**Kick-off: single-use mixer chip for two liquids**

Laboratories developing lipid nanoparticles need to try many small batches without cleaning equipment between them. We will sell them a passive mixer chip in microscope-slide format. Two syringe pumps feed it an ethanol stream and a water-based stream, and one mixed stream leaves.

**Needs**
- Volume is 5,000 a year. Cost to make is at most €15, packed.
- It passes at least 0.4 mL/min in all on no more than 2 bar. The thickest ethanol-water blend is 3.5 mPa·s, at 15 °C.
- The streams leave fully mixed at that flow.
- Nothing leaks at 2 bar. We want three times that pressure at every seal when 20 gauge pins are used.
- It holds no more than 5 µL with its pins in place, because the samples are costly.
- The flow can be watched under a microscope with transmitted light.
- It is used at 15 to 30 °C, with water and ethanol.

**What it must fit**
- Customers connect with their own blunt steel pins: 20 gauge (0.91 mm), 21 gauge (0.82 mm) or 22 gauge (0.72 mm). The two thinner sizes must still hold 2 bar. A pin goes in by hand with no more than 5 N. The tubing on the pins is up to 2.5 mm across.
- Clips and holders take ISO 8037-1 slides: 75 to 76.2 x 25 to 26 x 1 to 1.2 mm. Keep 20 mm clear at each end.
- Some holders carry a slide only at its ends, 70 mm apart, and users will push pins in there.
- Storage trays allow 8 mm of total height.

**Shop and suppliers**
We have injection moulding, CNC milling, laser cutting, resin printing, rubber casting, glass cutting and grinding, ovens, surface treatment and a clean assembly room. Outside we can buy photolithography, etching, precision tooling, fittings, sheet materials and packaging.

# The design

## Why the liquids won't mix by themselves

I start with a channel 0.2 mm wide and 0.08 mm high. At 0.4 mL/min (6.7 mm³/s) the liquid moves at 6.7 / 0.016 = 420 mm/s. The Reynolds number is about 50 in water, so the flow is laminar and the streams run side by side.

Each stream is about 0.1 mm wide. Diffusion across it takes about 0.1² / (2 x 0.001 mm²/s) = 5 s, in which the liquid travels 2.1 m. The channel has to fold the streams into thin layers.

| Way to mix | Result at 0.4 mL/min | Verdict |
|---|---|---|
| Plain Y and long channel | 2.1 m of channel, over 70 bar | Fails on pressure |
| Straight channel with slanted grooves | 15 folding cycles take 22.5 mm; with arms, pads and 3.5 mm of sealing land, the block is 34 mm long | Just fits the 35 mm between the clear ends, but fewer blocks fit on a master |
| Folded channel with slanted grooves | The same cycles fit in a 25 mm block | Chosen |

## Grooves that fold the stream

Liquid slips more easily along a slanted groove than across it. A chevron in the channel's roof therefore drives two counter-rotating vortices. Its point lies a third of the width from one wall, so the vortices are unequal. After six chevrons the point changes sides, and the layers are cut and folded again.

The grooves are 0.03 mm deep and 0.05 mm wide along the flow, at 0.1 mm pitch and 45°. Two groups of opposite hand make a cycle. Seven full legs carry two cycles each and the last half leg carries one: 15 cycles and 180 chevrons. The necessary length grows only with the logarithm of the flow, but whether 15 cycles are enough must be tested with dye.

The legs stand 0.8 mm apart, which leaves a bonded land of 0.6 mm between them. At 0.4 mm apart the land would be only 0.2 mm, and the liquid would pull on it three times as hard. The price is a smooth U-turn of 1.26 mm instead of 0.63 mm.

## What 2 bar allows

The full-flow path is 40 mm. I add 3 mm, as if one inlet arm carried everything. The drop is 12 µLQ / (wh³(1 - 0.63h/w)). With 3.5 mPa·s and 0.4 mL/min this gives 1.6 bar, or 1.9 bar if both width and height come out 5% small. The grooves lower it a little. A 0.06 mm high channel would need 3.4 bar, so 0.08 mm stays.

## A floor that doesn't bend, a body that seals on pins

**Floor.** A 5 N push at mid-span, on supports 70 mm apart, gives 5 x 70 / 4 = 88 N·mm. On a 25 x 1.1 mm section that is 17 MPa, against about 45 MPa usual for float glass under short loads. Glass sags 0.2 mm. A plastic base of 3 GPa at the same thickness would sag over 4 mm under the seal, so the floor is glass.

**Body.** It must be clear, carry grooves only 0.035 mm across, and seal to glass without adhesive that could fill a 0.08 mm channel.

| Body | For | Against |
|---|---|---|
| Milled acrylic | No mould | A cutter under 0.035 mm; ethanol can craze it |
| Injection-moulded clear plastic | Fast cycle | A micro-structured metal tool for only 5,000 a year; separate seals for the pins |
| Cast PDMS silicone | Copies the grooves, seals on the pins itself, bonds to glass after plasma | Slow cure; swells in chloroform and ethers |

The €15 aim decides for PDMS. It needs a resist master and a plain frame, and it makes fittings and gaskets unnecessary.

## Ports without fittings

Each port is a plain 0.55 mm bore that stretches over an oversize pin. With a stretch s = 0.91 / 0.55 = 1.65 and a shear modulus G of 0.8 MPa, the rubber presses with G(ln s + (1 - 1/s²) / 2) = 6.6 bar. At the largest bore, 0.57 mm, it is 6.2 bar. A 0.65 mm bore would give only 4.7 bar and miss the triple margin.

A pin goes 3 mm in. Its drag is 0.5 x 0.66 MPa x π x 0.91 x 3 = 2.8 N at a friction of 0.5, usual for a wetted pin. Opening the bore takes an estimated 1.5 N more, so the push ends at 4.3 N. At 6 bar the liquid pushes the pin out with only 0.4 N.

The block is 5 mm high, which leaves 2 mm between the pin's end and the glass. The inlets are 5 mm apart, so two 2.5 mm tubes have 2.5 mm between them.

## Pieces and how they are made

| Piece | Material | Process | What it asks of the shape |
|---|---|---|---|
| Slide, 75 x 25 x 1.1 mm | Soda-lime glass | Scored and snapped from float sheet, edges and corners ground, washed | One thickness and straight cuts; 0.7 mm corner clips remove the sharp points |
| Block, 25 x 13 x 5 mm | Silicone (PDMS, 10:1) | Cured on a wafer master in a lift-off frame, ports cored, washed | All detail on one face, in two levels with upright walls |

The slide's length and width are toleranced +0.2/-0, because the standard allows nothing under 75 x 25 mm.

The master has two resist layers, one for the channel and one for the grooves. Ten blocks fit on a 100 mm wafer, so a year takes 500 cures. The block needs no draft, since rubber peels off. The master is made oversize for the rubber's shrinkage.

The ports are cored afterwards, because 0.55 mm mould pins would have to stand on the master's resist. Each port has a 1 mm round pad at its foot as a target. It leaves 0.22 mm all round for a core that is off centre.

We buy the master from a lithography service, and sheet glass and PDMS as materials. No bought component goes into the chip; the pins and tubing are the customer's.

## Assembly: one chance to place the block

1. Check that all three cores are out and that each port meets its pad.
2. Wash and dry the slide, and lift dust from the block's channel face with tape.
3. Treat both faces with oxygen plasma.
4. Lower the block onto the slide in a jig, channel down. It can't be moved after contact.
5. Press lightly, then bake.
6. Inspect, leak-test at 2 bar, cover the ports and pack. Burst one chip of each lot.

## Check against the brief

| Target | Verdict |
|---|---|
| 0.4 mL/min on 2 bar | Met by calculation: 1.6 bar, or 1.9 bar with a channel 5% small |
| Fully mixed | To be tested |
| No leak at 2 bar | To be tested on every chip |
| Three times 2 bar at every seal | Pins to be tested, 6.2 bar expected at the largest bore; **bond missed** on usual values |
| 21 and 22 gauge pins hold 2 bar | Met by calculation: 5.0 and 3.4 bar at the largest bore |
| Push of 5 N at most | To be tested; 4.3 N expected with a wetted pin |
| 5 µL held | Met: 1.0 µL in the channels and 1.4 µL under the pins |
| Transmitted light | Met: both pieces are clear |
| Water and ethanol, 15 to 30 °C | Met: both materials suit them |
| Slide holders and clips | Met: 75 x 25 x 1.1 mm, 25 mm clear at each end |
| Pins pushed in an end-supported holder | Met: 17 MPa in the glass |
| 2.5 mm tubing | Met: 5 mm between inlets |
| 8 mm height | Met: 6.1 mm |
| €15 | Not costed; served by two pieces, a resist master and ports without fittings |

**Weak spots**
- The bond is the weakest place. The 0.6 mm lands are three times as wide as the channel, so they are pulled with about 0.07 MPa at 2 bar and 0.2 MPa at 6 bar. But peeling starts at the channel's edge, and such bonds commonly burst at 3 to 5 bar, short of the 6 bar wanted. Before release the plasma treatment and bake must be tuned until chips hold 6 bar in burst tests. Those settings are still to be found.
- Nothing but the glass stops a pin. One pushed right down chokes its port. This stays open: before release we must add a stop at 3 mm depth, or supply a collar that sets it on the customer's pin. Neither is in the model yet.
- The pin seal rests on a typical modulus for this cure, which our own castings must confirm.

design.py (build123d, millimetres) builds the pieces and their assembly, and ends with product, the parts list, where each made piece names the folder of its shop programs. Its other words: bodies: what moves as one, the first standing still; joins: how the copies of a body hold; order: each copy with the way it comes from, and how far; yearly: how many are made in a year; spec: the ratings, loads, sizes and flows of such a product.

FILE: design.py
"""Staggered herringbone micromixer: a PDMS block plasma bonded to a microscope slide."""
from math import log, pi, radians, tan

from build123d import *


# Slide, to ISO 8037-1
SLIDE_L, SLIDE_W, SLIDE_T = 75, 25, 1.1
SLIDE_PLUS = 0.2     # length and width are +0.2/-0, since the standard allows no less
CORNER_CLIP = 0.7

# Block, centred on the slide
BLOCK_L, BLOCK_W, BLOCK_H = 25, 13, 5
PORT_D = 0.55        # 0.57 at most; stretches over a blunt pin and seals on it
PAD_D = 1            # round channel end under each port
PORT_X = 6.5         # inlets on +x, outlet on -x
INLET_Y = 2.5

# Channel, in the block's underside; the slide is its floor
CHANNEL_W = 0.2
CHANNEL_H = 0.08
STEM_L = 1
LEGS = 9             # the first and the last are half legs
LEG_PITCH = 0.8      # leaves a bonded land three channels wide between legs
LEG_L = 3.2          # straight length between two U-turns

# Herringbones, in the roof of the legs: a cycle is two groups of opposite hand
GROUP_PITCH = 0.75
GROOVES = 6          # in a group
GROOVE_W = 0.05      # along the flow
GROOVE_PITCH = 0.1
GROOVE_DEPTH = 0.03
GROOVE_ANGLE = 45    # to the flow
LONG_ARM = 2 / 3     # share of the channel's width

BEND_R = LEG_PITCH / 2
JUNCTION = (PORT_X - INLET_Y, 0)  # the inlet arms meet at a right angle
LEG_X = [JUNCTION[0] - STEM_L - i * LEG_PITCH for i in range(LEGS)]
INLETS = [(PORT_X, INLET_Y), (PORT_X, -INLET_Y)]
OUTLET = (-PORT_X, BEND_R)        # the last leg turns out just past its middle
PORTS = INLETS + [OUTLET]
TOP = SLIDE_T + BLOCK_H

# Port seal
PIN_D = 0.91         # blunt 20 gauge pin, ISO 9626; 21 and 22 gauge fit too and seal to 5.4 and 3.8 bar
PIN_DEPTH = 3        # a pin ends well above the glass
CURE_C = 125         # the cure sets the rubber's stiffness and its shrinkage
SHEAR_MODULUS = 0.8  # MPa, after that cure
STRETCH = PIN_D / PORT_D
SEAL_MPA = SHEAR_MODULUS * (log(STRETCH) + (1 - STRETCH ** -2) / 2)  # 6.6 bar on the pin, over 3 x the rating

# Use; forces in N
RATED_BAR = 2
BLEND_BAR = 1.9
SYRINGE_BORE = 12.06  # 5 ml syringe
PLUNGER_DRAG = 2
PLUNGER_FORCE = round(BLEND_BAR / 10 * pi / 4 * SYRINGE_BORE ** 2 + PLUNGER_DRAG)
FRICTION = 0.5       # of a wetted pin
PIN_ENTRY = 1.5      # opens the bore ahead of the pin
PIN_DRAG = round(FRICTION * SEAL_MPA * pi * PIN_D * PIN_DEPTH, 1)  # 6 bar pushes the pin out with only 0.4
BARE_END = (-(SLIDE_L + BLOCK_L) / 4, 0, SLIDE_T / 2)  # where the slide is gripped
INLET_MOUTH = (*INLETS[0], TOP)


def make_slide():
    with BuildPart() as slide:
        with BuildSketch() as outline:
            Rectangle(SLIDE_L, SLIDE_W)
            chamfer(outline.vertices(), CORNER_CLIP)
        extrude(amount=SLIDE_T)
    return slide.part


def channel_plan():
    """Two inlet arms, stem, serpentine and outlet run, with a pad at each end."""
    with BuildSketch() as plan:
        with BuildLine():
            for inlet in INLETS:
                Line(inlet, JUNCTION)
            FilletPolyline(JUNCTION, (LEG_X[0], 0), (LEG_X[0], LEG_L / 2), radius=BEND_R)
            for i, (x, next_x) in enumerate(zip(LEG_X, LEG_X[1:])):
                way = (-1) ** i
                end = way * LEG_L / 2
                if i > 0:
                    Line((x, -end), (x, end))
                TangentArc((x, end), (next_x, end), tangent=(0, way))
            FilletPolyline((LEG_X[-1], -LEG_L / 2), (LEG_X[-1], OUTLET[1]), OUTLET, radius=BEND_R)
        trace(line_width=CHANNEL_W)
        with Locations(PORTS):
            Circle(PAD_D / 2)
    return plan.sketch


def herringbone_cycle():
    """Two groups of chevrons for flow along +y, their points upstream."""
    long_arm = LONG_ARM * CHANNEL_W
    short_arm = CHANNEL_W - long_arm
    slope = tan(radians(GROOVE_ANGLE))
    front = [(-long_arm, long_arm / slope), (0, 0), (short_arm, short_arm / slope)]
    back = [(x, y + GROOVE_W) for x, y in reversed(front)]
    with BuildSketch() as group:
        with GridLocations(0, GROOVE_PITCH, 1, GROOVES):
            Polygon(front + back, align=Align.CENTER)
    with BuildSketch() as cycle:
        with Locations((0, -GROUP_PITCH / 2)):
            add(group.sketch)
        with Locations((0, GROUP_PITCH / 2)):
            add(group.sketch.mirror(Plane.YZ))
    return cycle.sketch


def groove_plan():
    """Two cycles on each full leg, one on the last half leg."""
    cycle = herringbone_cycle()
    with BuildSketch() as plan:
        for i in range(1, LEGS - 1):
            with Locations((LEG_X[i], -GROUP_PITCH), (LEG_X[i], GROUP_PITCH)):
                add(cycle, rotation=180 * (i % 2))
        with Locations((LEG_X[-1], -GROUP_PITCH)):
            add(cycle)
    return plan.sketch


def block_casting():
    """The block as it peels off the master, before its ports are cored."""
    with BuildPart() as casting:
        with BuildSketch():
            Rectangle(BLOCK_L, BLOCK_W)
        extrude(amount=BLOCK_H)
        # Channel
        with BuildSketch():
            add(channel_plan())
        extrude(amount=CHANNEL_H, mode=Mode.SUBTRACT)
        # Herringbones
        with BuildSketch(Plane.XY.offset(CHANNEL_H)):
            add(groove_plan())
        extrude(amount=GROOVE_DEPTH, mode=Mode.SUBTRACT)
    return casting.part


def make_block():
    with BuildPart() as block:
        add(block_casting())
        with Locations(Plane.XY.offset(BLOCK_H)), Locations(PORTS):
            Hole(PORT_D / 2)
    return block.part


if __name__ == "__main__":
    assembly = Compound(children=[
        Location((0, 0, 0)) * make_slide(),  # Slide-1
        Location((0, 0, SLIDE_T)) * make_block(),  # Block-1
    ])

product = {
    "name": "Herringbone micromixer chip",
    "yearly": 5000,
    "pieces": {
        "Slide": {"folder": "slide", "material": "soda-lime glass", "finish": "clear"},
        # PDMS, 10:1 base to curing agent, as the shop's silicone
        "Block": {"folder": "block", "material": "silicone", "finish": "clear"},
    },
    "bodies": {"chip": ["Slide-1", "Block-1"]},
    # Oxygen-plasma bond over the whole underside, without adhesive; glue is the shop's face bond
    "joins": [["Block-1", "Slide-1", "glue"]],
    # Both are washed and plasma treated, joined at once, and baked
    "order": [{"put": ["Slide-1"]}, {"put": ["Block-1"], "from": [0, 0, 1], "travel": 10}],
    "spec": {
        "size": [SLIDE_L, SLIDE_W, TOP],
        "grams": 7,
        "mates": [["Slide-1", "slide"]],
        "wetted": ["Block-1", "Slide-1"],
        "meets": ["water", "ethanol"],
        "range_c": [15, 30],
        "bar": RATED_BAR,
        "loads": [{"in": "Block-1", "bar": RATED_BAR}],
        "flows": [{"of": liquid, "bar": RATED_BAR, "bore": CHANNEL_H,
                   "in": [*inlet, TOP - PORT_D], "out": [*OUTLET, TOP - PORT_D]}
                  for liquid, inlet in zip(("water", "ethanol"), INLETS)],
        # Tape, pins and syringes are the user's own; the hand grips that mate, and no piece of the chip
        "acts": [
            {"act": "lift", "mate": "bench", "from": 0, "to": 30, "grip": "Slide-1", "at": BARE_END,
             "by": ["weight"], "curve": [[0, 0.07], [30, 0.07]], "source": "worked"},
            {"act": "peel dusting tape off the block", "mate": "adhesive tape", "from": 0, "to": BLOCK_L,
             "at": [BLOCK_L / 2, 0, TOP], "hold": "Slide-1", "by": ["adhesive"],
             "curve": [[0, 0], [2, 0.5], [BLOCK_L - 2, 0.4], [BLOCK_L, 0]], "source": "estimated"},
            {"act": "lay it in a holder", "mate": "slide holder", "from": 0, "to": 30, "grip": "Slide-1", "at": BARE_END,
             "by": ["weight"], "curve": [[0, -0.07], [29.9, -0.07], [30, 0.5]], "source": "estimated"},
            {"act": "push a pin into each port", "mate": "20 gauge blunt pin", "from": 0, "to": PIN_DEPTH,
             "at": INLET_MOUTH, "hold": "Slide-1", "by": ["Block-1"],
             "curve": [[0, 0], [0.3, PIN_ENTRY], [PIN_DEPTH, PIN_ENTRY + PIN_DRAG]], "source": "worked"},
            # Priming and rinsing, 1 ml in 2 minutes, with the barrel in the other hand; in a run a pump drives both syringes
            {"act": "syringe plunger", "mate": "5 ml syringe", "from": 0, "to": 9, "by": ["back pressure"],
             "curve": [[0, 0], [1, PLUNGER_FORCE], [9, PLUNGER_FORCE]], "source": "worked"},
            {"act": "pull each pin out", "mate": "20 gauge blunt pin", "from": PIN_DEPTH, "to": 0,
             "at": INLET_MOUTH, "hold": "Block-1", "by": ["Block-1"],
             "curve": [[PIN_DEPTH, 0], [PIN_DEPTH - 0.3, PIN_DRAG], [0, 0]], "source": "worked"},
        ],
    },
}
